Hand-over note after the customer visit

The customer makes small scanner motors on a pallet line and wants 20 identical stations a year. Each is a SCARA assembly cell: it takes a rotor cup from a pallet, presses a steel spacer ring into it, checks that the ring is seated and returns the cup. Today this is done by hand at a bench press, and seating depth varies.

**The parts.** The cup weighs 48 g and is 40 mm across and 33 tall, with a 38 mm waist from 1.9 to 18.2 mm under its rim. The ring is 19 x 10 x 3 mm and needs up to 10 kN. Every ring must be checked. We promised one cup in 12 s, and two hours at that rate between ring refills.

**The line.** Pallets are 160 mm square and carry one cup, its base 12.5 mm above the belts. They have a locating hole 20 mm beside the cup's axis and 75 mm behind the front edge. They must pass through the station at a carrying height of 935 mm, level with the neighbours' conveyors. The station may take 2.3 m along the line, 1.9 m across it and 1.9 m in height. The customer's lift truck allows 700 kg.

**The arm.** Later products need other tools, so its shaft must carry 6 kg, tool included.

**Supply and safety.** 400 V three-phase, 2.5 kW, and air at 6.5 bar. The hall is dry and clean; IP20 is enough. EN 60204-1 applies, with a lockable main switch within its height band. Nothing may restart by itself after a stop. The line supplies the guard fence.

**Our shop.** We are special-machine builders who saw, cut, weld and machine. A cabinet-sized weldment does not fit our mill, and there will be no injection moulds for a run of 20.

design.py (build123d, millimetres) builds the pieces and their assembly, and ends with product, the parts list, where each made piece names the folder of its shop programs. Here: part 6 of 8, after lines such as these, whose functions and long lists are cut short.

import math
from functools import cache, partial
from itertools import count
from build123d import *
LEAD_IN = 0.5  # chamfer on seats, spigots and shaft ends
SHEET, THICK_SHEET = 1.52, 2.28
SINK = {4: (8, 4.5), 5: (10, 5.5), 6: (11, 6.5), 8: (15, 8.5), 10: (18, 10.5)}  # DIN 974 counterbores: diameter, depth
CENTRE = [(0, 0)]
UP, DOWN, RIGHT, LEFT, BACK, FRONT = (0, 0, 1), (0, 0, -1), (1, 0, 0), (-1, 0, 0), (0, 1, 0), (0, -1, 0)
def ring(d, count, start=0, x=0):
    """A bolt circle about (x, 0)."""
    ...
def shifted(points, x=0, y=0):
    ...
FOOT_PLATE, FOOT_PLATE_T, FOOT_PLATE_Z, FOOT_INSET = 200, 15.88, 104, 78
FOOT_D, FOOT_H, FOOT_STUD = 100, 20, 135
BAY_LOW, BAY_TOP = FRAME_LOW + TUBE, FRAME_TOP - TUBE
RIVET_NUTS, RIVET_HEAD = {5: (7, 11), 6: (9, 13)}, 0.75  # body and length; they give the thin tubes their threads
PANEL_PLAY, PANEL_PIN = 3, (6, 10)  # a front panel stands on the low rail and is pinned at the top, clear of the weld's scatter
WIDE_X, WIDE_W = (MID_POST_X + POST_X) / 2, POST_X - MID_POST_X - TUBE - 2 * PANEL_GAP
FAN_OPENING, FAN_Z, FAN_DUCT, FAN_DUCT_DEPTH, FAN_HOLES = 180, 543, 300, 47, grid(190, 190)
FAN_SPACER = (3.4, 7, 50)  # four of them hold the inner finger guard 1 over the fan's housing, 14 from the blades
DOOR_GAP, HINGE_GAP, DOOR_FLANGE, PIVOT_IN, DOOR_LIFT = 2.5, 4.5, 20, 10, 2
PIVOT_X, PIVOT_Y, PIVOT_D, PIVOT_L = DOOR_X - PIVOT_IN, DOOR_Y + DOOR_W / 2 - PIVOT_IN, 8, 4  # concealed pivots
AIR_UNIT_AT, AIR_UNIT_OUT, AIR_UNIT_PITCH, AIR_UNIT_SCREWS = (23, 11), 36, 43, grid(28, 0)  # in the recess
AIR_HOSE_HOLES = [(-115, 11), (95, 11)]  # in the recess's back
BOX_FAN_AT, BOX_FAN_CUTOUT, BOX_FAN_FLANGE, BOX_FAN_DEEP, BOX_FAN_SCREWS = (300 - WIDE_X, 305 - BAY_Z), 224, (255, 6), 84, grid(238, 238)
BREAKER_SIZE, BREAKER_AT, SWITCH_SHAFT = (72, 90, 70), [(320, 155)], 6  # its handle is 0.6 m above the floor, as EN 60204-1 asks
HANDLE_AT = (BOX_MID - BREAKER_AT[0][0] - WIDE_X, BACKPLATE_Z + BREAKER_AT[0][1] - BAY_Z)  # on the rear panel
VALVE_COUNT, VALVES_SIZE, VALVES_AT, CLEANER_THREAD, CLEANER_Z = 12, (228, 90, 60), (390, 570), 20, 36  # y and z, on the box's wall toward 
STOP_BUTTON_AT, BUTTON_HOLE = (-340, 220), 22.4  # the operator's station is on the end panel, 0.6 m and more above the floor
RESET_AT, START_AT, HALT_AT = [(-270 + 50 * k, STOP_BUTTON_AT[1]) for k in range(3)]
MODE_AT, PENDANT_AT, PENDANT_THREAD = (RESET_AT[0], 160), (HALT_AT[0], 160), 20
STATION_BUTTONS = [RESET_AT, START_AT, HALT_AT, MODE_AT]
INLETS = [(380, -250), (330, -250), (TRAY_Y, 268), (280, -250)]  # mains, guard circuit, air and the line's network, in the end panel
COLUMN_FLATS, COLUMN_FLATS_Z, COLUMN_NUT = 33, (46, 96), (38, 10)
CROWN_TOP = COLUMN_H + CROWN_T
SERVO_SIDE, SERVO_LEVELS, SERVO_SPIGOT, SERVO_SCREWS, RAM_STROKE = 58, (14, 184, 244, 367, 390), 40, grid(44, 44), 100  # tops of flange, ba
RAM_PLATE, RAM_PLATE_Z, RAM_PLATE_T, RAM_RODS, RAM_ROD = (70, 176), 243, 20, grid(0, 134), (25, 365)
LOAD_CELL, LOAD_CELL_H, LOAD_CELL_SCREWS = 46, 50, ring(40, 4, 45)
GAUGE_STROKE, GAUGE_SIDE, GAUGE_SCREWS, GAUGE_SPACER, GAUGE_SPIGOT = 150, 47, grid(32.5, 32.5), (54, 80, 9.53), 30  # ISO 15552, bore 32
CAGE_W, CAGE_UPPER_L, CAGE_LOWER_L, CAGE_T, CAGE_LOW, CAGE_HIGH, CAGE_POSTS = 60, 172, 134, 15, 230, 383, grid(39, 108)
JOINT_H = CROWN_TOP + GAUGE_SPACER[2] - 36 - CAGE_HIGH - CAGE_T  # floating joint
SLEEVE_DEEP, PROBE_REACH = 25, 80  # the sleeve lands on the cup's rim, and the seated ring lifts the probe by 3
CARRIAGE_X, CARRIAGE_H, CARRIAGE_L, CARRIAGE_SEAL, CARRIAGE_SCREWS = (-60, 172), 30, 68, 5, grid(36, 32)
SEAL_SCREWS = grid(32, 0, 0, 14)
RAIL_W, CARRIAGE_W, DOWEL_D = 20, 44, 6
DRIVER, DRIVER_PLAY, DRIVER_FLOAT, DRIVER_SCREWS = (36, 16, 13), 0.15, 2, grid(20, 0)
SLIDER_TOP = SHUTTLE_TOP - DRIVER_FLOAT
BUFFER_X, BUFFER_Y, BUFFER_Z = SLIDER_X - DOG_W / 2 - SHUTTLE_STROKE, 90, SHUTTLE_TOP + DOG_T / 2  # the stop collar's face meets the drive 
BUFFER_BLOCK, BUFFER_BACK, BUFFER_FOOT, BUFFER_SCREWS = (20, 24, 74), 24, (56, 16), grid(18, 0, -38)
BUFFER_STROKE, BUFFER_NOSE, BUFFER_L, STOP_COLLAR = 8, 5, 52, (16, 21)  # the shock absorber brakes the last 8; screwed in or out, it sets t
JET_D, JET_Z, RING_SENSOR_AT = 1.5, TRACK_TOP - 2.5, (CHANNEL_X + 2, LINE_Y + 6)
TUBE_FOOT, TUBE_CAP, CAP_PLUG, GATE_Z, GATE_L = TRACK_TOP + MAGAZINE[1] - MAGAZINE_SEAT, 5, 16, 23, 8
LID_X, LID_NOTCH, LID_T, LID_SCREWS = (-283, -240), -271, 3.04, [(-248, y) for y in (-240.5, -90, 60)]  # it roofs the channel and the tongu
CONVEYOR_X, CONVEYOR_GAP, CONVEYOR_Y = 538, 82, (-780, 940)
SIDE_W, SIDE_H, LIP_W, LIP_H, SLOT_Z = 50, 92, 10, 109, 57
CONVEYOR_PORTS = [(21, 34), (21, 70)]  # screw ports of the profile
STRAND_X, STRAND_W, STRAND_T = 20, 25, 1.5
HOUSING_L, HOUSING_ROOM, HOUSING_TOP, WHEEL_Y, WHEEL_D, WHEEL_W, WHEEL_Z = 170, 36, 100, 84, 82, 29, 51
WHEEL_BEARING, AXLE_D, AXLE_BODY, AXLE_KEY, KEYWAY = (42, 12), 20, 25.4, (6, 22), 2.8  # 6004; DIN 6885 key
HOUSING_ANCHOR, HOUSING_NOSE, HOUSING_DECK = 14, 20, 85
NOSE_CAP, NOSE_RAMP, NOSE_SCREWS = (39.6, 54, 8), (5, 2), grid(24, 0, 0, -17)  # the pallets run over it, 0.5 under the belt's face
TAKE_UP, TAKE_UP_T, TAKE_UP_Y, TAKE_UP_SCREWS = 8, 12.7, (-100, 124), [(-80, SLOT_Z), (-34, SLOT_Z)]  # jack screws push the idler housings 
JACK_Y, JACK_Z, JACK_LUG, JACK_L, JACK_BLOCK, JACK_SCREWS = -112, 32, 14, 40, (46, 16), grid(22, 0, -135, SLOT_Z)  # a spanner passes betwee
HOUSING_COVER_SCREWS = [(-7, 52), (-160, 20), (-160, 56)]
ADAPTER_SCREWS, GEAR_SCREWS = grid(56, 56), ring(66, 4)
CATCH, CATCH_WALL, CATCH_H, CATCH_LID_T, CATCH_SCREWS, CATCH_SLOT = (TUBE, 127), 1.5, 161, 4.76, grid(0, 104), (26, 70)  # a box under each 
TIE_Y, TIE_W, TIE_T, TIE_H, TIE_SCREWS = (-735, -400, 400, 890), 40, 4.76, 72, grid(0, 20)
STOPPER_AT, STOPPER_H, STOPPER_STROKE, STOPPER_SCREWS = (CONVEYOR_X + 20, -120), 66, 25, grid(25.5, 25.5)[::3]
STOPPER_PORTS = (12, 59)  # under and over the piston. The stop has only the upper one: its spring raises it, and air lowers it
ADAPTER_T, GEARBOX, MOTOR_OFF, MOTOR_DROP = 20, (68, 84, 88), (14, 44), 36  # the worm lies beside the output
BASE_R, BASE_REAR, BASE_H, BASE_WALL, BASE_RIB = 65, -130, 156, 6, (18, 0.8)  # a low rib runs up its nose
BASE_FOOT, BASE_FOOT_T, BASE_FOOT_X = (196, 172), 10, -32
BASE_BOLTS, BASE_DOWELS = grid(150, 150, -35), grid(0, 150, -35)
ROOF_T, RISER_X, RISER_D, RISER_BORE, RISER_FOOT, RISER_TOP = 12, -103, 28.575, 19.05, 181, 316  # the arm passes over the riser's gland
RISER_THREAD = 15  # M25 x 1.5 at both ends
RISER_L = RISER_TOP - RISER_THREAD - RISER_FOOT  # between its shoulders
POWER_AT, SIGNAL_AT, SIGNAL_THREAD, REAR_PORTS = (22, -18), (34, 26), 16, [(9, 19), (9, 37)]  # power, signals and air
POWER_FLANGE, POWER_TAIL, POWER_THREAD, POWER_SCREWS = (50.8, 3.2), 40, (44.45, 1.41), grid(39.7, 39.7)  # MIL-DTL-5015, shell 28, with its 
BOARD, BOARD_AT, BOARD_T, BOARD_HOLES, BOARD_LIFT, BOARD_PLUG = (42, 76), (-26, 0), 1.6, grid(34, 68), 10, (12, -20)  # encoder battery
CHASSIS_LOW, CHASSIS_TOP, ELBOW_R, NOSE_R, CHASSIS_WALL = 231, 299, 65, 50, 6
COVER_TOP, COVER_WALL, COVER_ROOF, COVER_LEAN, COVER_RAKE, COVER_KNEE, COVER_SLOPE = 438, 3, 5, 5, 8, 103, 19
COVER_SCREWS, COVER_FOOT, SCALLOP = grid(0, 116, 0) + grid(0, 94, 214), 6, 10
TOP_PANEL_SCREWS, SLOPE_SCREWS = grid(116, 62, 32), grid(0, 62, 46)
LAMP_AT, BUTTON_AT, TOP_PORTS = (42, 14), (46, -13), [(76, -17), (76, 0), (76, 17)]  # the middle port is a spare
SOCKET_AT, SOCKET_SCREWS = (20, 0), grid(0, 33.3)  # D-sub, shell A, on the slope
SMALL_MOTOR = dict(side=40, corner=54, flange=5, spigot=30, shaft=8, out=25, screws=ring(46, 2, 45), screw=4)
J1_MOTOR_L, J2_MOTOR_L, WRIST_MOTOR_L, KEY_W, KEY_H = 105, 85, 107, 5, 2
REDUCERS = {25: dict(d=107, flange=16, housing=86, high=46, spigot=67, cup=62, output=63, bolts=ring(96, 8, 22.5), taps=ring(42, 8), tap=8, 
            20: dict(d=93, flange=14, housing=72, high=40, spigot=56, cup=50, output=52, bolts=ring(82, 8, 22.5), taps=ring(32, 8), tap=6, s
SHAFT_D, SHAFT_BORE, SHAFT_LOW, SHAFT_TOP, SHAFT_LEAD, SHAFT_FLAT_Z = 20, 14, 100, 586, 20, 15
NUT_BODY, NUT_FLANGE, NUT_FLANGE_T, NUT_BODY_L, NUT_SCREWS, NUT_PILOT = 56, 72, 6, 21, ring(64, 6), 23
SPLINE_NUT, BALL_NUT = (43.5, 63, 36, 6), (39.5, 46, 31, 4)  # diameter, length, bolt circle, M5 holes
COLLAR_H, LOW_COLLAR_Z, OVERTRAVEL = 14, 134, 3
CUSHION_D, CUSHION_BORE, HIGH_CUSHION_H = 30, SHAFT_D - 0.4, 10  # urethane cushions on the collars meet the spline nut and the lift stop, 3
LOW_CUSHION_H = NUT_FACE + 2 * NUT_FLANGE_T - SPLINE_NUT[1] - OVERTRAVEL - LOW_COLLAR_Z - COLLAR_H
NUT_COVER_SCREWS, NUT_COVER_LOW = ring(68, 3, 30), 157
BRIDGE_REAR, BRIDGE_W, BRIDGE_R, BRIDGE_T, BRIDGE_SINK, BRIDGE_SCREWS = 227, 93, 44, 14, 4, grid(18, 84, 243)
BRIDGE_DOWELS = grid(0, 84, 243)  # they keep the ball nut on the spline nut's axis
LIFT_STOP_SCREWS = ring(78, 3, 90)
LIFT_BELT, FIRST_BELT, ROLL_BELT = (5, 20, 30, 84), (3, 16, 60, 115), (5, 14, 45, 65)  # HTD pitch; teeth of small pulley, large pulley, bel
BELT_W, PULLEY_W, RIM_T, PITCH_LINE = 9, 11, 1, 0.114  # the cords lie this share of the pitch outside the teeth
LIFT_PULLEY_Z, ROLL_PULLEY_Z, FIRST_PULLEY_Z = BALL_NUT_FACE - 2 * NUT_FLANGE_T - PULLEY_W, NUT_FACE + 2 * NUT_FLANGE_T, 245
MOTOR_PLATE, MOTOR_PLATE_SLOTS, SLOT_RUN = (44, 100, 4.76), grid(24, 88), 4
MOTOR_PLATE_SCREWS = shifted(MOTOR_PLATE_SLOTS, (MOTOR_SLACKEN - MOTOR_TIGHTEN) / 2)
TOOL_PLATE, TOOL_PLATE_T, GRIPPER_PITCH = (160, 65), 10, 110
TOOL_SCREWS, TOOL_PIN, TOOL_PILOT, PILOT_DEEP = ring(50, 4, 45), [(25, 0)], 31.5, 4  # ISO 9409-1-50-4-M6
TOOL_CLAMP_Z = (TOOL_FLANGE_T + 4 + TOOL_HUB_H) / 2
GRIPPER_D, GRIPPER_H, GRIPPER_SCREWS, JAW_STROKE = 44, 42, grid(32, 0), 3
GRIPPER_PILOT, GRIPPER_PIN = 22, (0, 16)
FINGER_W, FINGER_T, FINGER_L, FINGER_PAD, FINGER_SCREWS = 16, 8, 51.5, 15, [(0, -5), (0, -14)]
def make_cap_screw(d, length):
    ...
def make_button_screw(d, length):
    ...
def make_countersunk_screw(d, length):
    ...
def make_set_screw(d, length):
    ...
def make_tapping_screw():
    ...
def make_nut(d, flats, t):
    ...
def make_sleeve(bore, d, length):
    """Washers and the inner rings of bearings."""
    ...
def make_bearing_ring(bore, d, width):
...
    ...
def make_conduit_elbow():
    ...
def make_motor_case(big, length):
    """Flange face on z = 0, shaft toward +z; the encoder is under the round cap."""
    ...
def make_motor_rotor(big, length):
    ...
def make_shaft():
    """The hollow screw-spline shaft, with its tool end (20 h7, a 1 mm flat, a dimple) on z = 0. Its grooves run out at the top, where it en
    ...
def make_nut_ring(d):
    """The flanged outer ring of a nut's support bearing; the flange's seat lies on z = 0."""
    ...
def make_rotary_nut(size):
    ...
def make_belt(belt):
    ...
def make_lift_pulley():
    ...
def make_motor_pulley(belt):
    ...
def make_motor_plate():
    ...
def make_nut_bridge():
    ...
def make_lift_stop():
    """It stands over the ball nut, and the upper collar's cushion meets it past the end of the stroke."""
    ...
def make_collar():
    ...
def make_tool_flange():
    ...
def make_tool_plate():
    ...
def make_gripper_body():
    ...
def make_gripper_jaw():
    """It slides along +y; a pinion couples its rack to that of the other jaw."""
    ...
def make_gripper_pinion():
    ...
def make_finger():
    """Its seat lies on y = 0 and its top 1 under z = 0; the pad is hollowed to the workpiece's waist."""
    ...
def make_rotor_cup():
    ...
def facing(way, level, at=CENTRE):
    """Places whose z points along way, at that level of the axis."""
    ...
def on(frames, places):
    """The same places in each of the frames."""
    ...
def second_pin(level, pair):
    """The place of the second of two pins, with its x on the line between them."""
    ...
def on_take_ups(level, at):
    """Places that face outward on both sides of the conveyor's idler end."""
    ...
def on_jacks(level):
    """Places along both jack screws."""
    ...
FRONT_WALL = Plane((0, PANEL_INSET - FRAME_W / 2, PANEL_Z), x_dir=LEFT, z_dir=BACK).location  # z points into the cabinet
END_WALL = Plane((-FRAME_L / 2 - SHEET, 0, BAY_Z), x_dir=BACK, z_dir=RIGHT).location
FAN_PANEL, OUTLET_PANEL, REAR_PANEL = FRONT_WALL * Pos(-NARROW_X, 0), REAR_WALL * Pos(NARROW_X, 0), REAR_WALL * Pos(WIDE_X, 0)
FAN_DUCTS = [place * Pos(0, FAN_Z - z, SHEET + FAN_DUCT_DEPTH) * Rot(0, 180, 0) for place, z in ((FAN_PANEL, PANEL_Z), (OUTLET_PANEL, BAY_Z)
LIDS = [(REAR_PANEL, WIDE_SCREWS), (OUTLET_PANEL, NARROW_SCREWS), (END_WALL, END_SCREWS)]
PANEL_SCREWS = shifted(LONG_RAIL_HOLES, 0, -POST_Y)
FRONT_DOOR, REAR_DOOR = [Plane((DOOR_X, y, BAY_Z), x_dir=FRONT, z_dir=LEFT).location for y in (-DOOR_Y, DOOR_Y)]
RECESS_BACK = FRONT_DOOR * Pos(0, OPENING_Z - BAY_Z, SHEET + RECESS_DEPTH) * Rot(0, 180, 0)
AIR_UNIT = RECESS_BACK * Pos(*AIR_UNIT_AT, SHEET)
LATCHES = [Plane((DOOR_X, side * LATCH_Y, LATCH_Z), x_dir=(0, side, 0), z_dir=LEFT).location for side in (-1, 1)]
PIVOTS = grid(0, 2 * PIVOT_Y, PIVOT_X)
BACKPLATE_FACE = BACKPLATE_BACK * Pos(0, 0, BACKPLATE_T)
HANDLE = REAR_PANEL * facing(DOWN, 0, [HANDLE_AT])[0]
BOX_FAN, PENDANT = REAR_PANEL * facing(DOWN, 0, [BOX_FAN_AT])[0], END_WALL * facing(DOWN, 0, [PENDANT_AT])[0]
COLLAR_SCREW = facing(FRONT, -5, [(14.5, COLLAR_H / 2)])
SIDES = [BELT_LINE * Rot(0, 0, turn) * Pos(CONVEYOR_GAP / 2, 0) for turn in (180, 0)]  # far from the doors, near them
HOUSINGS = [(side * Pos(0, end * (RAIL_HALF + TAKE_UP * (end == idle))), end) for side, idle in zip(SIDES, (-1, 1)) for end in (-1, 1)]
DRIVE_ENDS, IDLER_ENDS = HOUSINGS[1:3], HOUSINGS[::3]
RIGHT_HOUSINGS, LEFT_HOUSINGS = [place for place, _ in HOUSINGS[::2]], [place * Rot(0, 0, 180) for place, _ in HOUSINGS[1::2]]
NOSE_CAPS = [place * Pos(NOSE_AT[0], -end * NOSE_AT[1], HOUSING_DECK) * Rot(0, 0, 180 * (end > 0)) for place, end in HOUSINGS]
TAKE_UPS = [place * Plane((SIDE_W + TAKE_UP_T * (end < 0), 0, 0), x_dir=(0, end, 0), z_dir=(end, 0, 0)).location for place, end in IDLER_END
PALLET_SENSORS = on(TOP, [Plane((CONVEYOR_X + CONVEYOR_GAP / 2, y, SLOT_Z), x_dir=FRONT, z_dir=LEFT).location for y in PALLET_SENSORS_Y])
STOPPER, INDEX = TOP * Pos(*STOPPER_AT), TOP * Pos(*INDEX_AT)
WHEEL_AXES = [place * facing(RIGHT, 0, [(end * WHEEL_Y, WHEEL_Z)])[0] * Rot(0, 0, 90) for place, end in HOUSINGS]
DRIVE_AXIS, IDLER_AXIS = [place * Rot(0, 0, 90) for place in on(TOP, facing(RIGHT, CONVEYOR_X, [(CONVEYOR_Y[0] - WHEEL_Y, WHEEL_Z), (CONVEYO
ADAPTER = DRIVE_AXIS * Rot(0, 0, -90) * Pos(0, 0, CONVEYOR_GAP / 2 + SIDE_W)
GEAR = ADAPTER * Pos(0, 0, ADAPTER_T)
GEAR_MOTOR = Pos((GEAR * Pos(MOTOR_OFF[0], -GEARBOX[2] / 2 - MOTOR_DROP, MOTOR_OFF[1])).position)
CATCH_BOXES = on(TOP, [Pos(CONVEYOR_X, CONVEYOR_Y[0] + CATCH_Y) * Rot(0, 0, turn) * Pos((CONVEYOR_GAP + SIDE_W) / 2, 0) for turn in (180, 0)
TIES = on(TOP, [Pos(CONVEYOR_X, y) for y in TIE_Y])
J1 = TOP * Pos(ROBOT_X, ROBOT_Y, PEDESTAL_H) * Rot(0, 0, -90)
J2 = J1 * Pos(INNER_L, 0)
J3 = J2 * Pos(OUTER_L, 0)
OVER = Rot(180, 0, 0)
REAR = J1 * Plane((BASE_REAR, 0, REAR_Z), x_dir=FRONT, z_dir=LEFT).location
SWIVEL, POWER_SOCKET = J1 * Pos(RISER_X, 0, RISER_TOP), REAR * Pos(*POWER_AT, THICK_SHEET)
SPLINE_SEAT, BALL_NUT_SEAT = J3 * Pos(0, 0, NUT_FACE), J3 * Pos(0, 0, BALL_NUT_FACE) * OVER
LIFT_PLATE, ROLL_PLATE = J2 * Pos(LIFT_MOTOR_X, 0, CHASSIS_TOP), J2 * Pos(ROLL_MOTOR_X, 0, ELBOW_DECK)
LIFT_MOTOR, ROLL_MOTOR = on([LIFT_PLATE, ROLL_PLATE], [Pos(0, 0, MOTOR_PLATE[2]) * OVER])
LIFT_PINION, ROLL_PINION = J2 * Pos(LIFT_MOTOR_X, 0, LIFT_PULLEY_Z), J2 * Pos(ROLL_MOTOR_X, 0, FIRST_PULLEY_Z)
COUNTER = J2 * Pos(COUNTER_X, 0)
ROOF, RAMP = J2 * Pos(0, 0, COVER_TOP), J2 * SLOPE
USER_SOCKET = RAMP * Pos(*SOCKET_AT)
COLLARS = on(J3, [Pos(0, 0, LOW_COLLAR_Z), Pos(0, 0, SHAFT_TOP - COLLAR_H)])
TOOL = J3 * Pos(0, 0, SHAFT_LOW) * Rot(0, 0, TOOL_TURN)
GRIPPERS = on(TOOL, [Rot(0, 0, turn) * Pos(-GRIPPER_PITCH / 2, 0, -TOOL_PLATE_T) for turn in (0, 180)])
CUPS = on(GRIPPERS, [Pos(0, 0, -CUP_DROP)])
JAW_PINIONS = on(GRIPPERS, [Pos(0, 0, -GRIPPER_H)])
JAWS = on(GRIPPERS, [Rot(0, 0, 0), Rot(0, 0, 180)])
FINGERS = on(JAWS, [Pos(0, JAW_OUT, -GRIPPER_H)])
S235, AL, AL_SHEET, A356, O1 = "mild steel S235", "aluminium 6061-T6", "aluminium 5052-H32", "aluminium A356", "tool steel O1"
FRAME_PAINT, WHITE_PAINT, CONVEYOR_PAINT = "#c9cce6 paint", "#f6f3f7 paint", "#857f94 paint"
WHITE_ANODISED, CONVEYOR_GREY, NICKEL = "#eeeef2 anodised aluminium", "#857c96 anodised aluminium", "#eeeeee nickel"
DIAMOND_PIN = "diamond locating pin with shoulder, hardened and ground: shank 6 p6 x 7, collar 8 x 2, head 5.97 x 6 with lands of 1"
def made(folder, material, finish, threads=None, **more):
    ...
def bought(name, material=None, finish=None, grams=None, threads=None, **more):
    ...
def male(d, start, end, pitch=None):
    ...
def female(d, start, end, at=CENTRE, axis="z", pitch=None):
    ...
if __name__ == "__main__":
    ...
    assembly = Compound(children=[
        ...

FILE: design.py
        ROLL_PINION * facing(RIGHT, SMALL_MOTOR["shaft"] / 2 + 4.5, [(0, PULLEY_W + 4.5)])[0] * make_set_screw(4, 5),  # Pinion screw-1
        *[p * make_cap_screw(4, 12) for p in on(ROLL_PLATE, facing(UP, MOTOR_PLATE[2], MOTOR_PLATE_SCREWS))],  # Motor plate screw
        ROLL_PINION * Pos(0, 0, RIM_T) * make_belt(FIRST_BELT),  # First belt-1
        COUNTER * Pos(0, 0, ROLL_PULLEY_Z + RIM_T) * make_belt(ROLL_BELT),  # Roll belt-1
        LIFT_PLATE * make_motor_plate(),  # Motor plate-2
        LIFT_MOTOR * make_motor_case(False, WRIST_MOTOR_L),  # Wrist motor-2
        LIFT_MOTOR * make_motor_rotor(False, WRIST_MOTOR_L),  # Wrist rotor-2
        *[p * make_cap_screw(4, 10) for p in on(LIFT_MOTOR, facing(DOWN, -SMALL_MOTOR["flange"], SMALL_MOTOR["screws"]))],  # Wrist motor screw
        LIFT_PINION * make_motor_pulley(LIFT_BELT),  # Lift pinion-1
        LIFT_PINION * facing(RIGHT, SMALL_MOTOR["shaft"] / 2 + 4.5, [(0, PULLEY_W + 4.5)])[0] * make_set_screw(4, 5),  # Pinion screw-2
        *[p * make_cap_screw(4, 12) for p in on(LIFT_PLATE, facing(UP, MOTOR_PLATE[2], MOTOR_PLATE_SCREWS))],  # Motor plate screw
        J2 * Pos(*BRIDGE_DOWELS[0], CHASSIS_TOP - 8) * make_pin(5, 16),  # Bridge dowel-1
        J2 * second_pin(CHASSIS_TOP, BRIDGE_DOWELS) * make_diamond_pin(5),  # Small diamond pin-1
        J3 * Pos(0, 0, CHASSIS_TOP) * make_nut_bridge(),  # Nut bridge-1
        BALL_NUT_SEAT * make_nut_ring(BALL_NUT[0]),  # Ball nut ring-1
        BALL_NUT_SEAT * make_rotary_nut(BALL_NUT),  # Ball nut-1
        *[p * make_cap_screw(4, 14) for p in on(BALL_NUT_SEAT, facing(UP, NUT_FLANGE_T, NUT_SCREWS))],  # Nut screw
        J3 * Pos(0, 0, LIFT_PULLEY_Z + PULLEY_W) * OVER * make_lift_pulley(),  # Lift pulley-1
        *[p * make_button_screw(5, 18) for p in on(J3, facing(DOWN, LIFT_PULLEY_Z, ring(*BALL_NUT[2:])))],  # Pulley screw
        *[p * make_cap_screw(5, 25) for p in on(J2, facing(UP, CHASSIS_TOP + BRIDGE_T, BRIDGE_SCREWS))],  # Bridge screw
        J3 * Pos(0, 0, CHASSIS_TOP + BRIDGE_T) * make_lift_stop(),  # Lift stop-1
        *[p * make_cap_screw(4, 12) for p in on(J3, facing(UP, CHASSIS_TOP + BRIDGE_T + 5, LIFT_STOP_SCREWS))],  # Lift stop screw
        LIFT_PINION * Pos(0, 0, RIM_T) * make_belt(LIFT_BELT),  # Lift belt-1
        TOOL * make_shaft(),  # Shaft-1
        J3 * Pos(0, 0, CHASSIS_LOW) * make_nut_cover(),  # Nut cover-1
        *[p * make_cap_screw(4, 12) for p in on(J3, facing(DOWN, CHASSIS_LOW - 4, NUT_COVER_SCREWS))],  # Cover screw
        J2 * make_arm_cover(),  # Arm cover-1
        ROOF * Pos(COVER_KNEE, 0) * make_top_panel(),  # Top panel-1
        ROOF * make_conduit_elbow(),  # Conduit elbow-1
        ROOF * Pos(0, 0, -SHEET) * OVER * make_elbow_nut(),  # Elbow nut-1
        ROOF * Pos(*LAMP_AT) * make_lamp(),  # Lamp-1
        ROOF * Pos(*BUTTON_AT) * make_brake_button(),  # Brake button-1
        *[p * make_air_port() for p in on(ROOF, facing(UP, 0, TOP_PORTS))],  # Air port
        *[p * make_nut(12, 14, 3) for p in on(ROOF, facing(DOWN, -SHEET, [LAMP_AT, BUTTON_AT, *TOP_PORTS]))],  # Panel nut
        USER_SOCKET * make_user_socket(),  # User socket-1
        *[p * make_cap_screw(3, 6) for p in on(USER_SOCKET, facing(UP, 1, SOCKET_SCREWS))],  # Board screw
        *[p * make_nut(3, 5.5, 2.4) for p in on(USER_SOCKET, facing(DOWN, -SHEET, SOCKET_SCREWS))],  # Small nut
        *[p * make_tapping_screw() for p in on(ROOF, facing(UP, 0, TOP_PANEL_SCREWS)) + on(RAMP, facing(UP, 0, SLOPE_SCREWS))],  # Top panel screw
        *[p * make_cap_screw(4, 12) for p in on(J2, facing(UP, CHASSIS_TOP + COVER_FOOT, COVER_SCREWS))],  # Cover screw
        COLLARS[0] * Pos(0, 0, COLLAR_H) * make_sleeve(CUSHION_BORE, CUSHION_D, LOW_CUSHION_H),  # Low cushion-1
        COLLARS[1] * OVER * make_sleeve(CUSHION_BORE, CUSHION_D, HIGH_CUSHION_H),  # High cushion-1
        *[p * make_collar() for p in COLLARS],  # Collar
        *[p * make_cap_screw(4, 16) for p in on(COLLARS, COLLAR_SCREW)],  # Collar screw
        *[p * make_cap_screw(8, 25) for p in on(J1, facing(UP, BASE_FOOT_T, BASE_BOLTS))],  # Base bolt
        POWER_SOCKET * make_power_plug(),  # Robot plug-1
        REAR * Pos(*SIGNAL_AT, THICK_SHEET) * make_round_plug(SIGNAL_THREAD),  # Signal plug-1
        TOOL * make_tool_plate(),  # Tool plate-1
        TOOL * make_tool_flange(),  # Tool flange-1
        TOOL * second_pin(0, CENTRE + TOOL_PIN) * make_diamond_pin(DOWEL_D),  # Tool pin-1
        *[p * make_cap_screw(6, 12) for p in on(TOOL, facing(DOWN, SINK[6][1] - TOOL_PLATE_T, TOOL_SCREWS))],  # Tool screw
        *[p * make_pin(3, 10) for p in on(GRIPPERS, facing(UP, -4, [GRIPPER_PIN]))],  # Gripper pin
        *[p * make_gripper_body() for p in GRIPPERS],  # Gripper
        *[p * make_gripper_jaw() for p in JAWS],  # Jaw
        *[p * make_gripper_pinion() for p in JAW_PINIONS],  # Jaw pinion
        *[p * make_cap_screw(4, 12) for p in on(GRIPPERS, facing(UP, TOOL_PLATE_T - SINK[4][1], GRIPPER_SCREWS))],  # Gripper screw
        *[p * make_rotor_cup() for p in CUPS],  # Rotor cup
        *[p * make_finger() for p in FINGERS],  # Finger
        *[p * make_cap_screw(3, 14) for p in on(FINGERS, facing(BACK, FINGER_T, FINGER_SCREWS))],  # Finger screw
        TOOL * facing(FRONT, -5, [(13.5, TOOL_CLAMP_Z)])[0] * make_cap_screw(4, 14),  # Tool clamp screw-1
        TOOL * facing(LEFT, 1 - SHAFT_D / 2 - 8, [(0, SHAFT_FLAT_Z)])[0] * make_set_screw(4, 8),  # Tool set screw-1
        *[p * make_conveyor_rail() for p in SIDES],  # Conveyor rail
        *[p * make_right_housing() for p in RIGHT_HOUSINGS],  # Right housing
        *[p * make_left_housing() for p in LEFT_HOUSINGS],  # Left housing
        *[p * make_cap_screw(6, 30) for p in [screw for place, end in DRIVE_ENDS for screw in on(place, facing((0, end, 0), end * HOUSING_ANCHOR, CONVEYOR_PORTS))]],  # Housing screw
        *[p * make_bearing_ring(27.6, *WHEEL_BEARING) for p in on(WHEEL_AXES, [Pos(0, 0, HOUSING_ROOM)])],  # Wheel bearing outer
        *[p * make_sleeve(AXLE_D, 27, WHEEL_BEARING[1]) for p in on(WHEEL_AXES, [Pos(0, 0, HOUSING_ROOM)])],  # Wheel bearing inner
        *[p * make_belt_wheel() for p in on(WHEEL_AXES, [Pos(0, 0, STRAND_X - WHEEL_W / 2)])],  # Belt wheel

        *[p * make_conveyor_belt() for p in [Pos(0, TAKE_UP / 2) * side * Pos(STRAND_X, 0, WHEEL_Z) for side in SIDES]],  # Conveyor belt
        *[p * make_housing_cover() for p in [place * Plane((-SHEET * (end < 0), 0, 0), x_dir=(0, -end, 0), z_dir=(-end, 0, 0)).location for place, end in HOUSINGS]],  # Housing cover
        *[p * make_button_screw(4, 8) for p in [screw for place, end in HOUSINGS for screw in on(place, facing(LEFT, -SHEET, [(-end * y, z) for y, z in HOUSING_COVER_SCREWS]))]],  # Housing cover screw
        *[p * make_slot_nut() for p in on(TIES, facing(RIGHT, -CONVEYOR_GAP / 2 - 2.5, [(0, SLOT_Z)])) + on(TIES, facing(LEFT, CONVEYOR_GAP / 2 + 2.5, [(0, SLOT_Z)]))],  # Slot nut
        *[p * make_slot_nut() for p in on_take_ups(SIDE_W - 2.5, TAKE_UP_SCREWS + JACK_SCREWS) + on(PALLET_SENSORS, facing(UP, -2.5))],  # Slot nut
        *[p * make_take_up_plate() for p in TAKE_UPS],  # Take-up plate
        *[p * make_jack_block() for p in TAKE_UPS],  # Jack block
        *[p * make_cap_screw(6, 25) for p in on_take_ups(SIDE_W + TAKE_UP_T, shifted(ADAPTER_SCREWS, WHEEL_Y, WHEEL_Z))],  # Idler screw
        *[p * make_cap_screw(6, 20) for p in on_take_ups(SIDE_W + TAKE_UP_T, TAKE_UP_SCREWS + JACK_SCREWS)],  # Take-up screw
        *[p * make_set_screw(6, JACK_L) for p in on_jacks(TAKE_UP_Y[0] - JACK_L)],  # Jack screw
        *[p * make_nut(6, 10, 3.2) for p in on_jacks(JACK_Y - JACK_LUG)],  # Jack nut
        *[p * make_nose_cap() for p in NOSE_CAPS],  # Nose cap
        *[p * make_countersunk_screw(4, 16) for p in on(NOSE_CAPS, facing(UP, NOSE_CAP[2], NOSE_SCREWS))],  # Nose screw
        *[p * make_pallet_sensor() for p in PALLET_SENSORS],  # Pallet sensor
        *[p * make_cap_screw(6, 10) for p in on(PALLET_SENSORS, facing(UP, 3))],  # Pallet sensor screw
        DRIVE_AXIS * make_drive_shaft(),  # Drive shaft-1
        IDLER_AXIS * make_idler_shaft(),  # Idler shaft-1
        *[p * make_key() for p in on([DRIVE_AXIS, IDLER_AXIS], [Pos(0, 0, z) for z in WHEEL_KEYS]) + [DRIVE_AXIS * Pos(0, 0, GEAR_KEY)]],  # Key
        *[p * make_conveyor_tie() for p in TIES],  # Conveyor tie
        *[p * make_cap_screw(6, 12) for p in on(TIES, facing(RIGHT, TIE_T - CONVEYOR_GAP / 2, [(0, SLOT_Z)])) + on(TIES, facing(LEFT, CONVEYOR_GAP / 2 - TIE_T, [(0, SLOT_Z)]))],  # Tie screw
        *[p * make_catch_box_lid() for p in CATCH_BOXES],  # Catch box lid
        *[p * make_catch_box() for p in CATCH_BOXES],  # Catch box
        *[p * make_cap_screw(4, 12) for p in on(CATCH_BOXES, facing(DOWN, -CATCH_LID_T, shifted(CATCH_SCREWS, SIDE_W / 2 - 7)))],  # Catch box screw
        *[p * make_tube_plug() for p in on(CATCH_BOXES, [Pos(0, 0, -CATCH_H)])],  # Catch box plug
        ADAPTER * make_gear_adapter(),  # Gear adapter-1
        *[p * make_cap_screw(6, 25) for p in on(ADAPTER, facing(UP, ADAPTER_T - SINK[6][1], ADAPTER_SCREWS))],  # Adapter screw
        GEAR * make_gearbox(),  # Gearbox-1
        GEAR * Rot(0, 0, 90) * make_gear_output(),  # Gear output-1
        GEAR_MOTOR * make_motor_neck(),  # Motor neck-1
        GEAR_MOTOR * make_conveyor_motor(),  # Conveyor motor-1
        GEAR_MOTOR * make_terminal_box(),  # Terminal box-1
        *[p * make_cap_screw(6, 75) for p in on(GEAR, facing(UP, GEARBOX[0] - 8, GEAR_SCREWS))],  # Gearbox screw
        *[p * make_cap_screw(6, 12) for p in on(TIES[1:3], facing(UP, TIE_T, TIE_SCREWS))],  # Tie screw
        STOPPER * make_stopper_body(STOPPER_PORTS[1:]),  # Pallet stop-1
        STOPPER * Pos(0, 0, STOPPER_STROKE) * make_stopper_rod(1),  # Stop rod-1
        INDEX * make_stopper_body(STOPPER_PORTS),  # Index cylinder-1
        INDEX * make_stopper_rod(3),  # Index rod-1
        *[p * make_cap_screw(5, 70) for p in on([STOPPER, INDEX], facing(UP, STOPPER_H - SINK[5][1], STOPPER_SCREWS))],  # Pallet stop screw
        FAN_PANEL * make_fan_panel(),  # Fan panel-1
        OUTLET_PANEL * make_outlet_panel(),  # Outlet panel-1
        *[p * make_fan_duct() for p in FAN_DUCTS],  # Fan duct
        FAN_DUCTS[1] * Rot(0, 180, 0) * make_fan(),  # Fan-1
        *[p * make_fan_guard() for p in on(FAN_DUCTS[1], [Pos(0, 0, SHEET), Rot(0, 180, 0) * Pos(0, 0, 6 + FAN_SPACER[2])])],  # Fan guard
        *[p * make_sleeve(*FAN_SPACER) for p in on(FAN_DUCTS[1] * Rot(0, 180, 0), facing(UP, 6, FAN_HOLES))],  # Fan spacer
        *[p * make_nut(3, 5.5, 2.4) for p in on(FAN_DUCTS[1], facing(UP, SHEET + 2, FAN_HOLES))],  # Small nut
        *[p * make_cap_screw(3, 65) for p in on(FAN_DUCTS[1] * Rot(0, 180, 0), facing(UP, 8 + FAN_SPACER[2], FAN_HOLES))],  # Fan screw
        FRONT_WALL * Pos(-WIDE_X, 0) * make_front_panel(),  # Front panel-1
        REAR_PANEL * make_rear_panel(),  # Rear panel-1
        HANDLE * make_switch_handle(),  # Switch handle-1
        HANDLE * make_switch_knob(),  # Switch knob-1
        BACKPLATE_FACE * Pos(*BREAKER_AT[0]) * make_switch_shaft(),  # Switch shaft-1
        *[p * make_gland() for p in on(END_WALL, facing(DOWN, 0, INLETS))],  # Gland
        *[p * make_nut(20, 24, 4) for p in on(END_WALL, facing(UP, SHEET, INLETS))],  # Gland nut
        END_WALL * make_end_panel(),  # End panel-1
        END_WALL * facing(DOWN, 0, [STOP_BUTTON_AT])[0] * make_stop_button(),  # Stop button-1
        END_WALL * Pos(*STOP_BUTTON_AT, SHEET) * make_nut(22, 27, 5),  # Button nut-1
        REAR_PANEL * Pos(*HANDLE_AT, SHEET) * make_nut(22, 27, 5),  # Button nut-2
        END_WALL * facing(DOWN, 0, [RESET_AT])[0] * make_push_button(),  # Reset button-1
        END_WALL * facing(DOWN, 0, [START_AT])[0] * make_push_button(),  # Start button-1
        END_WALL * facing(DOWN, 0, [HALT_AT])[0] * make_push_button(),  # Halt button-1
        END_WALL * facing(DOWN, 0, [MODE_AT])[0] * make_mode_switch(),  # Mode switch-1
        *[p * make_nut(22, 27, 5) for p in on(END_WALL, facing(UP, SHEET, STATION_BUTTONS))],  # Button nut
        PENDANT * make_round_socket(PENDANT_THREAD),  # Pendant socket-1
        END_WALL * Pos(*PENDANT_AT, SHEET) * make_nut(PENDANT_THREAD, 24, 4),  # Socket nut-1
        PENDANT * make_round_plug(PENDANT_THREAD),  # Bridging plug-1
        BOX_FAN * make_filter_fan(),  # Filter fan-1
        *[p * make_button_screw(4, 12) for p in on(BOX_FAN, facing(UP, BOX_FAN_FLANGE[1], BOX_FAN_SCREWS))],  # Filter fan screw
        *[p * make_nut(4, 7, 3.2) for p in on(BOX_FAN, facing(DOWN, -SHEET, BOX_FAN_SCREWS))],  # Filter fan nut
        *[p * make_button_screw(5, 12) for p in facing(UP, BAY_LOW + SHEET, PANEL_SCREWS)],  # Panel screw
        *[p * make_shoulder_screw(5, *PANEL_PIN) for p in facing(DOWN, BAY_TOP, PANEL_SCREWS)],  # Panel pin
        *[p * make_button_screw(5, 12) for p in [screw for place, along in LIDS for screw in on(place, facing(DOWN, 0, lid_screws(along)))]],  # Panel screw
        FRONT_DOOR * make_front_door(),  # Front door-1
        RECESS_BACK * make_recess(),  # Recess-1
        *[p * make_grommet() for p in on(RECESS_BACK, facing(UP, 0, AIR_HOSE_HOLES))],  # Grommet
        AIR_UNIT * make_air_unit(),  # Air unit-1
        *[p * make_cap_screw(4, 10) for p in on(AIR_UNIT, facing(DOWN, -SHEET, AIR_UNIT_SCREWS))],  # Air unit screw
        REAR_DOOR * make_rear_door(),  # Rear door-1
        *[p * make_latch_body() for p in LATCHES],  # Lock
        *[p * make_nut(19, 22, 4) for p in on(LATCHES, [Pos(0, 0, SHEET)])],  # Lock nut
        *[p * make_latch_cam() for p in LATCHES],  # Lock cam
        *[p * make_sleeve(8.4, 16, DOOR_LIFT) for p in facing(UP, BAY_LOW, PIVOTS)],  # Door washer
        *[p * make_shoulder_screw(6, PIVOT_D, PIVOT_L) for p in facing(UP, BAY_LOW, PIVOTS) + facing(DOWN, BAY_TOP, PIVOTS)],  # Pivot screw
    ])

    product = {
        "name": "SCARA assembly cell",
        "yearly": 20,
        "pieces": {
            "Foot plate": made("foot_plate", S235, FRAME_PAINT, female(16, 0, FOOT_PLATE_T, [(FOOT_PLATE / 2 - FOOT_INSET,) * 2])),
            "Corner post": made("corner_post", S235, FRAME_PAINT),
            "Long rail": made("long_rail", S235, FRAME_PAINT),
            "End rail": made("end_rail", S235, FRAME_PAINT),
            "Door rail": made("door_rail", S235, FRAME_PAINT),
            "Mid post": made("mid_post", S235, FRAME_PAINT),
            "Floor sheet": made("floor_sheet", S235, FRAME_PAINT),
            "Mounting bar": made("mounting_bar", S235, FRAME_PAINT),
            "Control box": made("control_box", "steel DC01", FRAME_PAINT),
            "Cable tray": made("cable_tray", "steel DC01", FRAME_PAINT),
            "Tray spur": made("tray_spur", "steel DC01", FRAME_PAINT),
            "Post cap": made("post_cap", S235, FRAME_PAINT),
            "Long pad": made("long_pad", S235, FRAME_PAINT),
            "Cross pad": made("cross_pad", S235, FRAME_PAINT),
            "Lifting boss": made("lifting_boss", S235, FRAME_PAINT),
            "Link pad": made("link_pad", S235, FRAME_PAINT),
            "Door stop": made("door_stop", S235, FRAME_PAINT),
            "Rivet nut": bought("knurled blind rivet nut M5, flush head", "steel", "zinc steel", 1.6, female(5, 0, -RIVET_NUTS[5][1])),
            "Pivot nut": bought("knurled blind rivet nut M6, flush head", "steel", "zinc steel", 3.6, female(6, 0, -RIVET_NUTS[6][1])),
            "Foot nut": bought("ISO4032 M16"),
            "Foot": bought("levelling foot M16, steel base 100 with two anchor holes, 1500 kg", "steel", "zinc steel", 1400, male(16, FOOT_H + 17, FOOT_STUD)),
            "Top plate": made("top_plate", S235, "#b5b55b paint"),
            "Top plate screw": bought("ISO4762 M8x16", finish="zinc steel"),
            "Large bush": bought("snap-in cable bush for a 44 hole", "PA6", "light grey plastic", 5),
            "Middle bush": bought("snap-in cable bush for a 28 hole", "PA6", "light grey plastic", 3),
            "Small bush": bought("snap-in cable bush for a 14 hole", "PA6", "light grey plastic", 1.4),
            "Entry seal": bought("slit cable entry grommet for a 76 x 24 window", "EPDM rubber", "black rubber", 5),
            "Roof gland": bought("screened cable gland M25 x 1.5 with strain relief, for 11 to 17 cable", "brass", "nickel", 70, male(25, 0, -10, 1.5)),
            "Roof gland nut": bought("toothed lock nut M25 x 1.5", "brass", "nickel", 11, female(25, 0, 5, pitch=1.5)),
            "Backplate": made("backplate", S235, "zinc steel"),
            "Backplate screw": bought("ISO4762 M6x10", finish="zinc steel"),
            "Servo drive": bought("EtherCAT servo drive 230 V 400 W, 2.8 A, 8.4 A peak, with brake output, safe torque off, dynamic brake and 25 ohm 60 W braking resistor", "PC V0", "dark grey plastic", 900),
            "Motion controller": bought("EtherCAT motion controller 24 V 20 W with 48 digital channels, load-cell input, pendant port and Ethernet", "PC V0", "dark grey plastic", 800),
            "Power supply": bought("enclosed power supply 230 V to 24 V 5 A, fused", "steel", "aluminium", 600),
            "Safety controller": bought("two-channel safety controller 24 V 3 W with monitored manual reset, mode and enabling inputs, and instant and delayed outputs", "PC V0", "yellow plastic", 300),
            "Terminal rail": bought("block of 64 spring terminals 400 V 16 A", "PC V0", "light grey plastic", 320),
            "Breaker": bought("four-pole main switch and circuit breaker 400 V 16 A, with type B residual current trip and extension shaft", "PC V0", "white plastic", 500),
            "Line filter": bought("mains filter 400 V 16 A", "steel", "zinc steel", 600),
            "Contactor": bought("four-pole contactor 400 V 18 A, coil 24 V 3 W", "PC V0", "dark grey plastic", 380),
            "Motor protector": bought("motor protection switch 400 V, 0.63 to 1 A", "PC V0", "dark grey plastic", 300),
            "Drive breakers": bought("block of five circuit breakers 230 V 6 A", "PC V0", "white plastic", 600),
            "Supply breakers": bought("block of five circuit breakers 230 V 2 A", "PC V0", "white plastic", 600),
            "Wiring duct": bought("slotted wiring duct 60 x 60, 690 long", "PVC", "light grey plastic", 340),
            "Earth block": bought("protective earth bar with 20 spring terminals for 0.75 to 4 mm2", "copper and PA6 V0", "green plastic", 220),
            "Valve manifold": bought("block of eleven solenoid air valves 24 V 1 W with speed throttles, nine 5/2 and two 5/3 with closed centre, behind a two-channel soft-start and dump valve with pressure switch", "aluminium", "aluminium", 1700,
                                     female(CLEANER_THREAD, VALVES_SIZE[0] / 2, VALVES_SIZE[0] / 2 - 14, [(0, CLEANER_Z)], "x", 1.5)),
            "Valve screw": bought("ISO4762 M4x10", finish="zinc steel"),
            "Valve nut": bought("ISO4032 M4"),
            "Exhaust cleaner": bought("exhaust silencer with oil mist separator, M20 x 1.5", "PP", "white plastic", 200, male(CLEANER_THREAD, 0, -10, 1.5)),
            "Unit screw": bought("ISO4762 M4x8", finish="zinc steel"),
            "Earth lug": bought("ring terminal M4 for 1.5 to 2.5 mm2", "copper", "tin", 0.6),
            "Earth washer": bought("toothed lock washer DIN 6797 A4.3", "spring steel", "zinc steel", 0.15),
            "Earth stud": bought("ISO4762 M4x8", finish="zinc steel"),
            "Earth screw": bought("ISO7380 M4x10", finish="zinc steel"),
            "Earth nut": bought("ISO4032 M4"),
            "Rail pin": bought("ISO2338 6x16"),
            "Rail": bought("profile rail 20 x 540", "bearing steel", "ground steel", 1190),
            "Rail screw": bought("ISO4762 M5x25", finish="zinc steel"),
            "Anvil": made("anvil", O1, "blackened steel"),
            "Anvil screw": bought("ISO4762 M6x35", finish="zinc steel"),
            "Carriage": bought("ball carriage 20 with end seals, 17.8 kN", "bearing steel", "ground steel", 290, female(5, CARRIAGE_H, CARRIAGE_H - 7, CARRIAGE_SCREWS) + [hole for end in (-1, 1) for hole in female(3, end * CARRIAGE_L / 2, end * (CARRIAGE_L / 2 - 7), SEAL_SCREWS, "x")]),
            "Carriage seal": bought("ball carriage 20 with end seals, 17.8 kN", "PA6", "#c8202c plastic", 5, [{**thread, "male": True} for thread in female(3, -CARRIAGE_SEAL / 2, -CARRIAGE_SEAL / 2 - 5, SEAL_SCREWS, "x")]),
            "Rodless cylinder": bought("rodless air cylinder 25 x 250 with end switches and cushioning, 295 N at 6 bar", "aluminium", "aluminium", 1100),
            "Rodless slider": bought("rodless air cylinder 25 x 250 with end switches and cushioning, 295 N at 6 bar", "aluminium", "aluminium", 250, female(5, SLIDER_TOP, SLIDER_TOP - 10, DRIVER_SCREWS)),
            "Rodless screw": bought("ISO4762 M5x45", finish="zinc steel"),
            "Shuttle tail": made("shuttle_tail", S235, NICKEL),
            "Tail screw": bought("ISO4762 M5x12", finish="zinc steel"),
            "Shuttle plate": made("shuttle_plate", AL, WHITE_ANODISED),
            "Fixture dowel": bought("ISO2338 6x24"),
            "Diamond pin": bought(DIAMOND_PIN, "steel", "ground steel", 3.1),
            "Carriage pin": bought("ISO2338 6x16"),
            "Nest spring": made("nest_spring", "spring steel", "steel"),
            "Nest": made("nest", "alloy steel 42CrMo4", "steel"),
            "Nest foot": made("nest_foot", "alloy steel 42CrMo4", "steel"),
            "Nest screw": bought("ISO10642 M6x16", finish="zinc steel"),
            "Shuttle screw": bought("ISO4762 M5x25", finish="zinc steel"),
            "Link screw": bought("ISO4762 M5x25", finish="zinc steel"),
            "Fixture plate": made("fixture_plate", AL, WHITE_ANODISED),
            "Fixture screw": bought("ISO4762 M6x25", finish="zinc steel"),
            "Clamp knob": bought("knurled clamp knob 38, M6 x 32", "stainless steel", "stainless steel", 90, male(6, 0, -32)),
            "Drive dog": made("drive_dog", AL, WHITE_ANODISED),
            "Dog pin": bought("ISO2338 6x20"),
            "Dog screw": bought("ISO4762 M5x16", finish="zinc steel"),
            "Driver": made("driver", "steel C45", "blackened steel"),
            "Buffer block": made("buffer_block", AL, WHITE_ANODISED, female(12, 0, -BUFFER_BLOCK[0], [(0, BUFFER_Z)], "x", 1)),
            "Buffer screw": bought("ISO4762 M6x20", finish="zinc steel"),
            "Buffer": bought("shock absorber M12 x 1, 8 stroke, 5 J, with return spring", "steel", "blackened steel", 40, male(12, -BUFFER_NOSE, -BUFFER_NOSE - BUFFER_L, 1)),
            "Buffer plunger": bought("shock absorber M12 x 1, 8 stroke, 5 J, with return spring", "steel", "chrome", 5),
            "Stop collar": bought("stop collar M12 x 1 for a shock absorber", "steel", "blackened steel", 14, female(12, -STOP_COLLAR[1], -BUFFER_NOSE, pitch=1)),
            "Buffer nut": bought("ISO4035 M12x1"),
            "Feeder deck": made("feeder_deck", AL, WHITE_ANODISED),
            "Feeder leg": made("feeder_leg", "free-cutting steel 11SMnPb30", "chrome"),
            "Leg screw": bought("ISO4762 M6x20", finish="zinc steel"),
            "Leg bar": made("leg_bar", AL, WHITE_ANODISED),
            "Feeder dowel": bought("ISO2338 6x20"),
            "Track": made("track", AL, WHITE_ANODISED),
            "Track screw": bought("ISO4762 M6x25", finish="zinc steel"),
            "End bar": made("end_bar", AL, WHITE_ANODISED),
            "End bar screw": bought("ISO4762 M5x25", finish="zinc steel"),
            "Pusher cylinder": bought("round air cylinder 16 x 40 with end switches, 121 N at 6 bar", "stainless steel 304 and aluminium", "aluminium", 85, male(16, 0, 16, 1.5)),
            "Pusher piston": bought("round air cylinder 16 x 40 with end switches, 121 N at 6 bar", "stainless steel", "chrome", 30, male(6, 22, 38)),
            "Tongue cylinder": bought("round air cylinder 20 x 150 with end switches, 188 N at 6 bar", "stainless steel 304 and aluminium", "aluminium", 220, male(22, 0, 16, 1.5)),
            "Tongue piston": bought("round air cylinder 20 x 150 with end switches, 188 N at 6 bar", "stainless steel", "chrome", 95, male(8, 24, 48)),
            "Pusher nut": bought("ISO4035 M6"),
            "Pusher": made("pusher", "stainless steel 304", "stainless steel"),
            "Tongue nut": bought("ISO4035 M8"),
            "Tongue": made("tongue", "steel C45", "steel"),
            "Tongue lug": made("tongue_lug", AL, WHITE_ANODISED),
            "Lug screw": bought("ISO4762 M4x22", finish="zinc steel"),
            "Channel lid": made("channel_lid", "stainless steel 304", "stainless steel", female(5, 0, LID_T, [RING_SENSOR_AT], pitch=0.5)),
            "Lid screw": bought("ISO4762 M4x10", finish="zinc steel"),
            "Ring sensor": bought("inductive sensor M5 x 0.5, flush, 1.5 range, 24 V 0.3 W", "stainless steel", "stainless steel", 4, male(5, 0, 20, 0.5)),
            "Sensor nut": bought("ISO4035 M5x0.5"),
            "Magazine": made("magazine", AL, "#23254a anodised aluminium"),
            "Magazine screw": bought("ISO4762 M5x25", finish="zinc steel"),
            "Magazine tube": made("magazine_tube", "stainless steel 304", "stainless steel"),
            "Tube cap": made("tube_cap", "stainless steel 303", "stainless steel", female(6, -CAP_PLUG, 15 - CAP_PLUG)),
            "Ring rod": made("ring_rod", "stainless steel 303", "stainless steel", male(6, 2.5, 12)),
            "Gate screw": bought("ISO4026 M4x8", finish="zinc steel"),
            "Tube screw": bought("ISO4026 M4x6", finish="zinc steel"),
            "Air jet": bought("push-in fitting M3 for 4 mm tube", "brass", "nickel", 4, male(3, 0, -4)),
            "Sensor post": made("sensor_post", "free-cutting steel 11SMnPb30", "chrome", male(8, -3, -12)),
            "Cup sensor": bought("photoelectric sensor 24 V 0.5 W with background suppression, set to 160, on its bracket", "PBT", "dark grey plastic", 30),
            "Sensor screw": bought("ISO4762 M4x10", finish="zinc steel"),
            "Column": made("column", "steel C45", "chrome"),
            "Column washer": bought("heavy washer 17 x 40 x 6, DIN 7349", "steel", "zinc steel", 48),
            "Column screw": bought("ISO4762 M16x55", finish="zinc steel"),
            "Cable tie": bought("cable tie 4.8 x 200", "PA6", "black plastic", 1.3, flexible=True),
            "Crown": made("crown", S235, NICKEL),
            "Cable clip": bought("P-clip 16, for M5", "PA6", "black plastic", 2),
            "Clip screw": bought("ISO4762 M5x12", finish="zinc steel"),
            "Ram bush": bought("flanged linear ball bush LMK25", "bearing steel", "steel", 340),
            "Bush screw": bought("ISO4762 M5x12", finish="zinc steel"),
            "Gauge bush": bought("flanged linear ball bush LMF20", "bearing steel", "steel", 180),
            "Servo cylinder": bought("servo press cylinder, 100 stroke, 10 kN: motor 230 V 400 W with brake and encoder, planetary gear 8 to 1, ball screw 20 x 5", "aluminium and steel", "#ececef paint", 4600, female(8, 0, 16, SERVO_SCREWS)),
            "Servo ram": bought("servo press cylinder, 100 stroke, 10 kN: motor 230 V 400 W with brake and encoder, planetary gear 8 to 1, ball screw 20 x 5", "steel", "chrome", 1100, male(16, RAM_PLATE_Z + RAM_PLATE_T + LOAD_CELL_H - CROWN_TOP, RAM_PLATE_Z + RAM_PLATE_T + LOAD_CELL_H - CROWN_TOP - 16, 1.5)),
            "Servo screw": bought("ISO4762 M8x35", finish="zinc steel"),
            "Gauge spacer": made("gauge_spacer", S235, NICKEL),
            "Gauge cylinder": bought("ISO air cylinder 32 x 150 with end switches, 483 N at 6 bar", "aluminium", "aluminium", 750, female(6, 0, 16, GAUGE_SCREWS)),
            "Gauge piston": bought("ISO air cylinder 32 x 150 with end switches, 483 N at 6 bar", "steel", "chrome", 270, male(10, -26, -48, 1.25)),
            "Gauge cylinder screw": bought("ISO4762 M6x45", finish="zinc steel"),
            "Load cell": bought("load cell 20 kN, 10 V bridge", "stainless steel", "stainless steel", 600, female(16, LOAD_CELL_H, LOAD_CELL_H - 20, pitch=1.5) + female(5, 0, 14, LOAD_CELL_SCREWS)),
            "Ram rod": bought("hardened chromed shaft 25 g6 x 365, ends tapped M10", "hardened shaft steel", "chrome", 1380, female(10, 0, 26)),
            "Ram plate": made("ram_plate", S235, NICKEL),
            "Rod screw": bought("ISO4762 M10x25", finish="zinc steel"),
            "Punch holder": made("punch_holder", "steel C45", "blackened steel"),
            "Holder screw": bought("ISO4762 M5x40", finish="zinc steel"),
            "Punch": made("punch", "alloy steel 42CrMo4", "steel"),
            "Punch screw": bought("ISO4026 M6x6", finish="zinc steel"),
            "Punch plunger": bought("smooth ball plunger 2 x 3, ball 1, 0.7 to 1.2 N", "stainless steel", "stainless steel", 0.07),
            "Cage bottom": made("cage_bottom", AL, WHITE_ANODISED),
            "Gauge sleeve": made("gauge_sleeve", AL, WHITE_ANODISED),
            "Sleeve screw": bought("ISO4762 M5x25", finish="zinc steel"),
            "Probe": bought("contact displacement probe, 12 mm range, 24 V 1 W", "stainless steel", "stainless steel", 110, male(12, 0, -11, 1) + female(2.5, -PROBE_REACH, 7 - PROBE_REACH, pitch=0.45)),
            "Probe tip": bought("flat contact tip 14, M2.5", "steel", "ground steel", 4.5, male(2.5, 0, 5, 0.45)),
            "Cage post": made("cage_post", "free-cutting steel 11SMnPb30", "chrome"),
            "Cage screw": bought("ISO4762 M6x20", finish="zinc steel"),
            "Floating joint": bought("floating joint M10 x 1.25", "steel", "blackened steel", 90, male(10, 0, -12, 1.25) + female(10, JOINT_H, JOINT_H - 15, pitch=1.25)),
            "Gauge rod": bought("hardened chromed shaft 20 g6 x 310, ends tapped M10", "hardened shaft steel", "chrome", 740, female(10, 0, 26)),
            "Cage top": made("cage_top", AL, WHITE_ANODISED, female(10, 0, CAGE_T, pitch=1.25)),
            "Collar": bought("slit clamp collar 20 x 40 x 14", "steel", "zinc steel", 95, female(4, 0.75, 13, [(14.5, COLLAR_H / 2)], "y")),
            "Collar screw": bought("ISO4762 M4x16", finish="zinc steel"),
            "Column nut": bought("slotted round nut M22 x 1.5, GB 812", "steel", "zinc steel", 50, female(22, 0, COLUMN_NUT[1], pitch=1.5)),
            "Pedestal foot": made("pedestal_foot", S235, WHITE_PAINT),
            "Pedestal tube": made("pedestal_tube", S235, WHITE_PAINT),
            "Pedestal head": made("pedestal_head", S235, WHITE_PAINT),
            "Pedestal dowel": bought("ISO2338 8x28"),
            "Pedestal screw": bought("ISO4762 M8x25", finish="zinc steel"),
            "Base dowel": bought("ISO2338 6x20"),
            "Base": made("base", A356, WHITE_PAINT),
            "Motor flange": made("motor_flange", AL, "aluminium"),
            "Motor seal": bought("ORING 50x1.5"),
            "Shoulder motor": bought("AC servo motor 230 V 400 W, 1.27 N m, 6000 rpm, flange 60, with shaft seal and multi-turn absolute encoder", "aluminium and steel", "black paint", 950),
            "Shoulder rotor": bought("AC servo motor 230 V 400 W, 1.27 N m, 6000 rpm, flange 60, with shaft seal and multi-turn absolute encoder", "steel", "steel", 350, female(5, 30, 18)),
            "Motor screw": bought("ISO4762 M5x16", finish="zinc steel"),
            "Shoulder wave generator": bought("strain wave reducer, cup unit 25, 80 to 1, 63 N m, with crossed-roller bearing and lip seal", "alloy steel", "steel", 220),
            "Generator screw": bought("ISO4762 M5x12", finish="zinc steel"),
            "Shoulder seal": bought("ORING 72x1.5"),
            "Shoulder circular spline": bought("strain wave reducer, cup unit 25, 80 to 1, 63 N m, with crossed-roller bearing and lip seal", "alloy steel", "steel", 850),
            "Shoulder flexspline": bought("strain wave reducer, cup unit 25, 80 to 1, 63 N m, with crossed-roller bearing and lip seal", "alloy steel", "steel", 430, female(8, 46, 30, REDUCERS[25]["taps"])),
            "Shoulder ring screw": bought("ISO4762 M5x45", finish="zinc steel"),
            "Bumper": bought("urethane rubber bumper 20 x 16.6, bore 11, 90 Shore A", "urethane rubber", "white rubber", 4.4),
            "Bumper sleeve": bought("spacer sleeve 8.2 x 11 x 17", "steel", "zinc steel", 5.6),
            "Stop screw": bought("ISO4762 M8x30", finish="zinc steel"),
            "Riser gland": bought("conduit adapter M25 x 1.5, male and female, with strain-relief insert", "brass", "nickel", 170, male(25, 0, -11, 1.5) + female(25, RISER_FOOT - BASE_H, 8, pitch=1.5)),
            "Riser": made("riser", AL, WHITE_ANODISED, male(25, -3, -RISER_THREAD, 1.5) + male(25, RISER_L + 3, RISER_L + RISER_THREAD, 1.5)),
            "Conduit swivel": bought("swivel conduit fitting M25 x 1.5, straight, with locking cuff for 29 conduit", "aluminium", WHITE_ANODISED, 14, female(25, -RISER_THREAD, LEAD_IN, pitch=1.5)),
            "Swivel cuff": bought("swivel conduit fitting M25 x 1.5, straight, with locking cuff for 29 conduit", "PA6", "#ebe8ee plastic", 8),
            "Rear plate": made("rear_plate", "steel DC01", WHITE_PAINT),
            "Robot socket": bought("keyed circular flange socket MS3102 28-12, 26 poles, 500 V 13 A", "aluminium", "nickel", 70, male(POWER_THREAD[0], POWER_FLANGE[1], 22, POWER_THREAD[1])),
            "Socket screw": bought("ISO4762 M3x6", finish="zinc steel"),
            "Signal socket": bought("keyed circular panel socket M16, 24 poles, 60 V 1 A", "zinc", "nickel", 22, male(16, 0, -12, 1) + male(18, 3, 16, 1)),
            "Socket nut": bought("panel nut M20 x 1", "brass", "nickel", 6, female(20, 0, 4, pitch=1)),
            "Signal nut": bought("panel nut M16 x 1", "brass", "nickel", 3.7, female(16, 0, 4, pitch=1)),
            "Air port": bought("bulkhead push-in fitting M12 x 1 for 4 mm tube", "brass", "dark grey plastic", 12, male(12, 0, -12, 1)),
            "Panel nut": bought("panel nut M12 x 1", "brass", "nickel", 1.3, female(12, 0, 3, pitch=1)),
            "Standoff": bought("hexagon standoff M3 x 10, tapped through", "brass", "nickel", 1.6, female(3, 0, BOARD_LIFT)),
            "Board screw": bought("ISO4762 M3x6", finish="zinc steel"),
            "Battery board": made("battery_board", "FR4", "green plastic"),
            "Rear plate screw": bought("ISO7380 M4x8", finish="zinc steel"),
            "Chassis": made("chassis", A356, WHITE_PAINT),
            "Elbow motor": bought("AC servo motor 230 V 200 W, 0.64 N m, 6000 rpm, flange 60, with shaft seal and multi-turn absolute encoder", "aluminium and steel", "black paint", 650),
            "Elbow rotor": bought("AC servo motor 230 V 200 W, 0.64 N m, 6000 rpm, flange 60, with shaft seal and multi-turn absolute encoder", "steel", "steel", 250, female(5, 30, 18)),

            "Elbow wave generator": bought("strain wave reducer, cup unit 20, 50 to 1, 25 N m, with crossed-roller bearing and lip seal", "alloy steel", "steel", 140),
            "Elbow seal": bought("ORING 60x1.5"),
            "Elbow circular spline": bought("strain wave reducer, cup unit 20, 50 to 1, 25 N m, with crossed-roller bearing and lip seal", "alloy steel", "steel", 560),
            "Elbow flexspline": bought("strain wave reducer, cup unit 20, 50 to 1, 25 N m, with crossed-roller bearing and lip seal", "alloy steel", "steel", 280, female(6, 40, 28, REDUCERS[20]["taps"])),
            "Elbow ring screw": bought("ISO4762 M5x25", finish="zinc steel"),
            "Elbow stop screw": bought("ISO4762 M8x35", finish="zinc steel"),
            "Inner arm": made("inner_arm", A356, WHITE_PAINT),
            "Elbow output screw": bought("ISO4762 M6x20", finish="zinc steel"),
            "Elbow cap": made("elbow_cap", AL_SHEET, WHITE_PAINT),
            "Cap screw": bought("ISO10642 M3x8", finish="zinc steel"),
            "Shoulder output screw": bought("ISO4762 M8x25", finish="zinc steel"),
            "Shoulder cap": made("shoulder_cap", AL_SHEET, WHITE_PAINT),
            "Spline nut ring": bought("rotary ball spline nut 20 with support bearing", "bearing steel", "ground steel", 240),
            "Spline nut": bought("rotary ball spline nut 20 with support bearing", "bearing steel", "ground steel", 420, female(5, 12, 3, ring(*SPLINE_NUT[2:]))),
            "Nut screw": bought("ISO4762 M4x14", finish="zinc steel"),
            "Roll pulley": made("roll_pulley", AL, "aluminium"),
            "Pulley screw": bought("ISO7380 M5x18", finish="zinc steel"),
            "Counter bracket": made("counter_bracket", AL, "aluminium"),
            "Counter bearing outer": bought("flanged ball bearing F6900-ZZ, 10 x 22 x 6", "bearing steel", "steel", 8),
            "Counter bearing inner": bought("flanged ball bearing F6900-ZZ, 10 x 22 x 6", "bearing steel", "steel", 3),
            "Bearing spacer": bought("bearing spacer 10.1 x 13 x 18", "steel", "steel", 7.4),
            "Countershaft": made("countershaft", "steel C45", "steel"),
            "Counter pinion": bought("timing pulley HTD 5M, 14 teeth, 9 mm belt, flatted bore 10", "aluminium 6061", "aluminium", 10),
            "Counter wheel": bought("timing pulley HTD 3M, 60 teeth, 9 mm belt, flatted bore 10", "aluminium 6061", "aluminium", 60),
            "Counter nut": bought("ISO4035 M8"),
            "Plate screw": bought("ISO4762 M4x16", finish="zinc steel"),
            "Motor plate": made("motor_plate", S235, "zinc steel"),
            "Wrist motor": bought("AC servo motor 230 V 100 W, 0.32 N m, 6000 rpm, flange 40, with 24 V brake and multi-turn absolute encoder", "aluminium and steel", "black paint", 560),
            "Wrist rotor": bought("AC servo motor 230 V 100 W, 0.32 N m, 6000 rpm, flange 40, with 24 V brake and multi-turn absolute encoder", "steel", "steel", 120),
            "Wrist motor screw": bought("ISO4762 M4x10", finish="zinc steel"),
            "Roll pinion": bought("timing pulley HTD 3M, 16 teeth, 9 mm belt, bore 8", "aluminium 6061", "aluminium", 8, female(4, 4, 9, [(0, PULLEY_W + 4.5)], "x")),
            "Pinion screw": bought("ISO4026 M4x5", finish="zinc steel"),
            "Motor plate screw": bought("ISO4762 M4x12", finish="zinc steel"),
            "First belt": bought("timing belt HTD 3M, 345 long, 9 wide, endless", "rubber", "black rubber", 7, flexible=True),
            "Roll belt": bought("timing belt HTD 5M, 325 long, 9 wide, endless", "rubber", "black rubber", 11, flexible=True),
            "Lift pinion": bought("timing pulley HTD 5M, 20 teeth, 9 mm belt, bore 8", "aluminium 6061", "aluminium", 22, female(4, 4, 9, [(0, PULLEY_W + 4.5)], "x")),
            "Bridge dowel": bought("ISO2338 5x16"),
            "Small diamond pin": bought("diamond locating pin with shoulder, hardened and ground: shank 5 p6 x 7, collar 7 x 2, head 4.97 x 6 with lands of 1", "steel", "ground steel", 2.3),
            "Nut bridge": made("nut_bridge", AL, "aluminium"),
            "Ball nut ring": bought("ball screw spline 20 x 20, hollow, 486 long, with rotary nut and support bearing", "bearing steel", "ground steel", 270),
            "Ball nut": bought("ball screw spline 20 x 20, hollow, 486 long, with rotary nut and support bearing", "bearing steel", "ground steel", 260, female(5, 12, 3, ring(*BALL_NUT[2:]))),
            "Lift pulley": made("lift_pulley", AL, "aluminium"),
            "Bridge screw": bought("ISO4762 M5x25", finish="zinc steel"),
            "Lift stop": made("lift_stop", AL, "aluminium"),
            "Lift stop screw": bought("ISO4762 M4x12", finish="zinc steel"),
            "Lift belt": bought("timing belt HTD 5M, 420 long, 9 wide, endless", "rubber", "black rubber", 14, flexible=True),
            "Shaft": bought("ball screw spline 20 x 20, hollow, 486 long, with rotary nut and support bearing", "bearing steel", "ground steel", 590),
            "Nut cover": made("nut_cover", "PA12", WHITE_PAINT),
            "Cover screw": bought("ISO4762 M4x12", finish="zinc steel"),
            "Arm cover": made("arm_cover", "PA12", WHITE_PAINT),
            "Top panel": made("top_panel", "steel DC01", WHITE_PAINT),
            "Conduit elbow": bought("swivel conduit elbow 45 degrees, M25 x 1.5", "PA6", "light grey plastic", 60, male(25, 0, -10, 1.5)),
            "Elbow nut": bought("lock nut M25 x 1.5 with strain-relief clamp", "PA6", "dark grey plastic", 10, female(25, 0, 9.5, pitch=1.5)),
            "Lamp": bought("dome signal lamp 24 V 0.5 W, M12 x 1", "PC", "white plastic", 10, male(12, 0, -14, 1)),
            "Brake button": bought("push button 24 V 2 A, M12 x 1", "brass", "black plastic", 10, male(12, 0, -16, 1)),
            "User socket": bought("D-sub socket, 15 poles, 3 A", "steel and PBT", "black plastic", 8),
            "Small nut": bought("ISO4032 M3"),
            "Top panel screw": bought("TAPPING 2.9x9.5"),
            "Low cushion": bought("urethane rubber sleeve 30 x 45 for a 20 shaft, 90 Shore A", "urethane rubber", "white rubber", 22),
            "High cushion": bought("urethane rubber washer 30 x 10 for a 20 shaft, 90 Shore A", "urethane rubber", "white rubber", 5),
            "Base bolt": bought("ISO4762 M8x25", finish="zinc steel"),
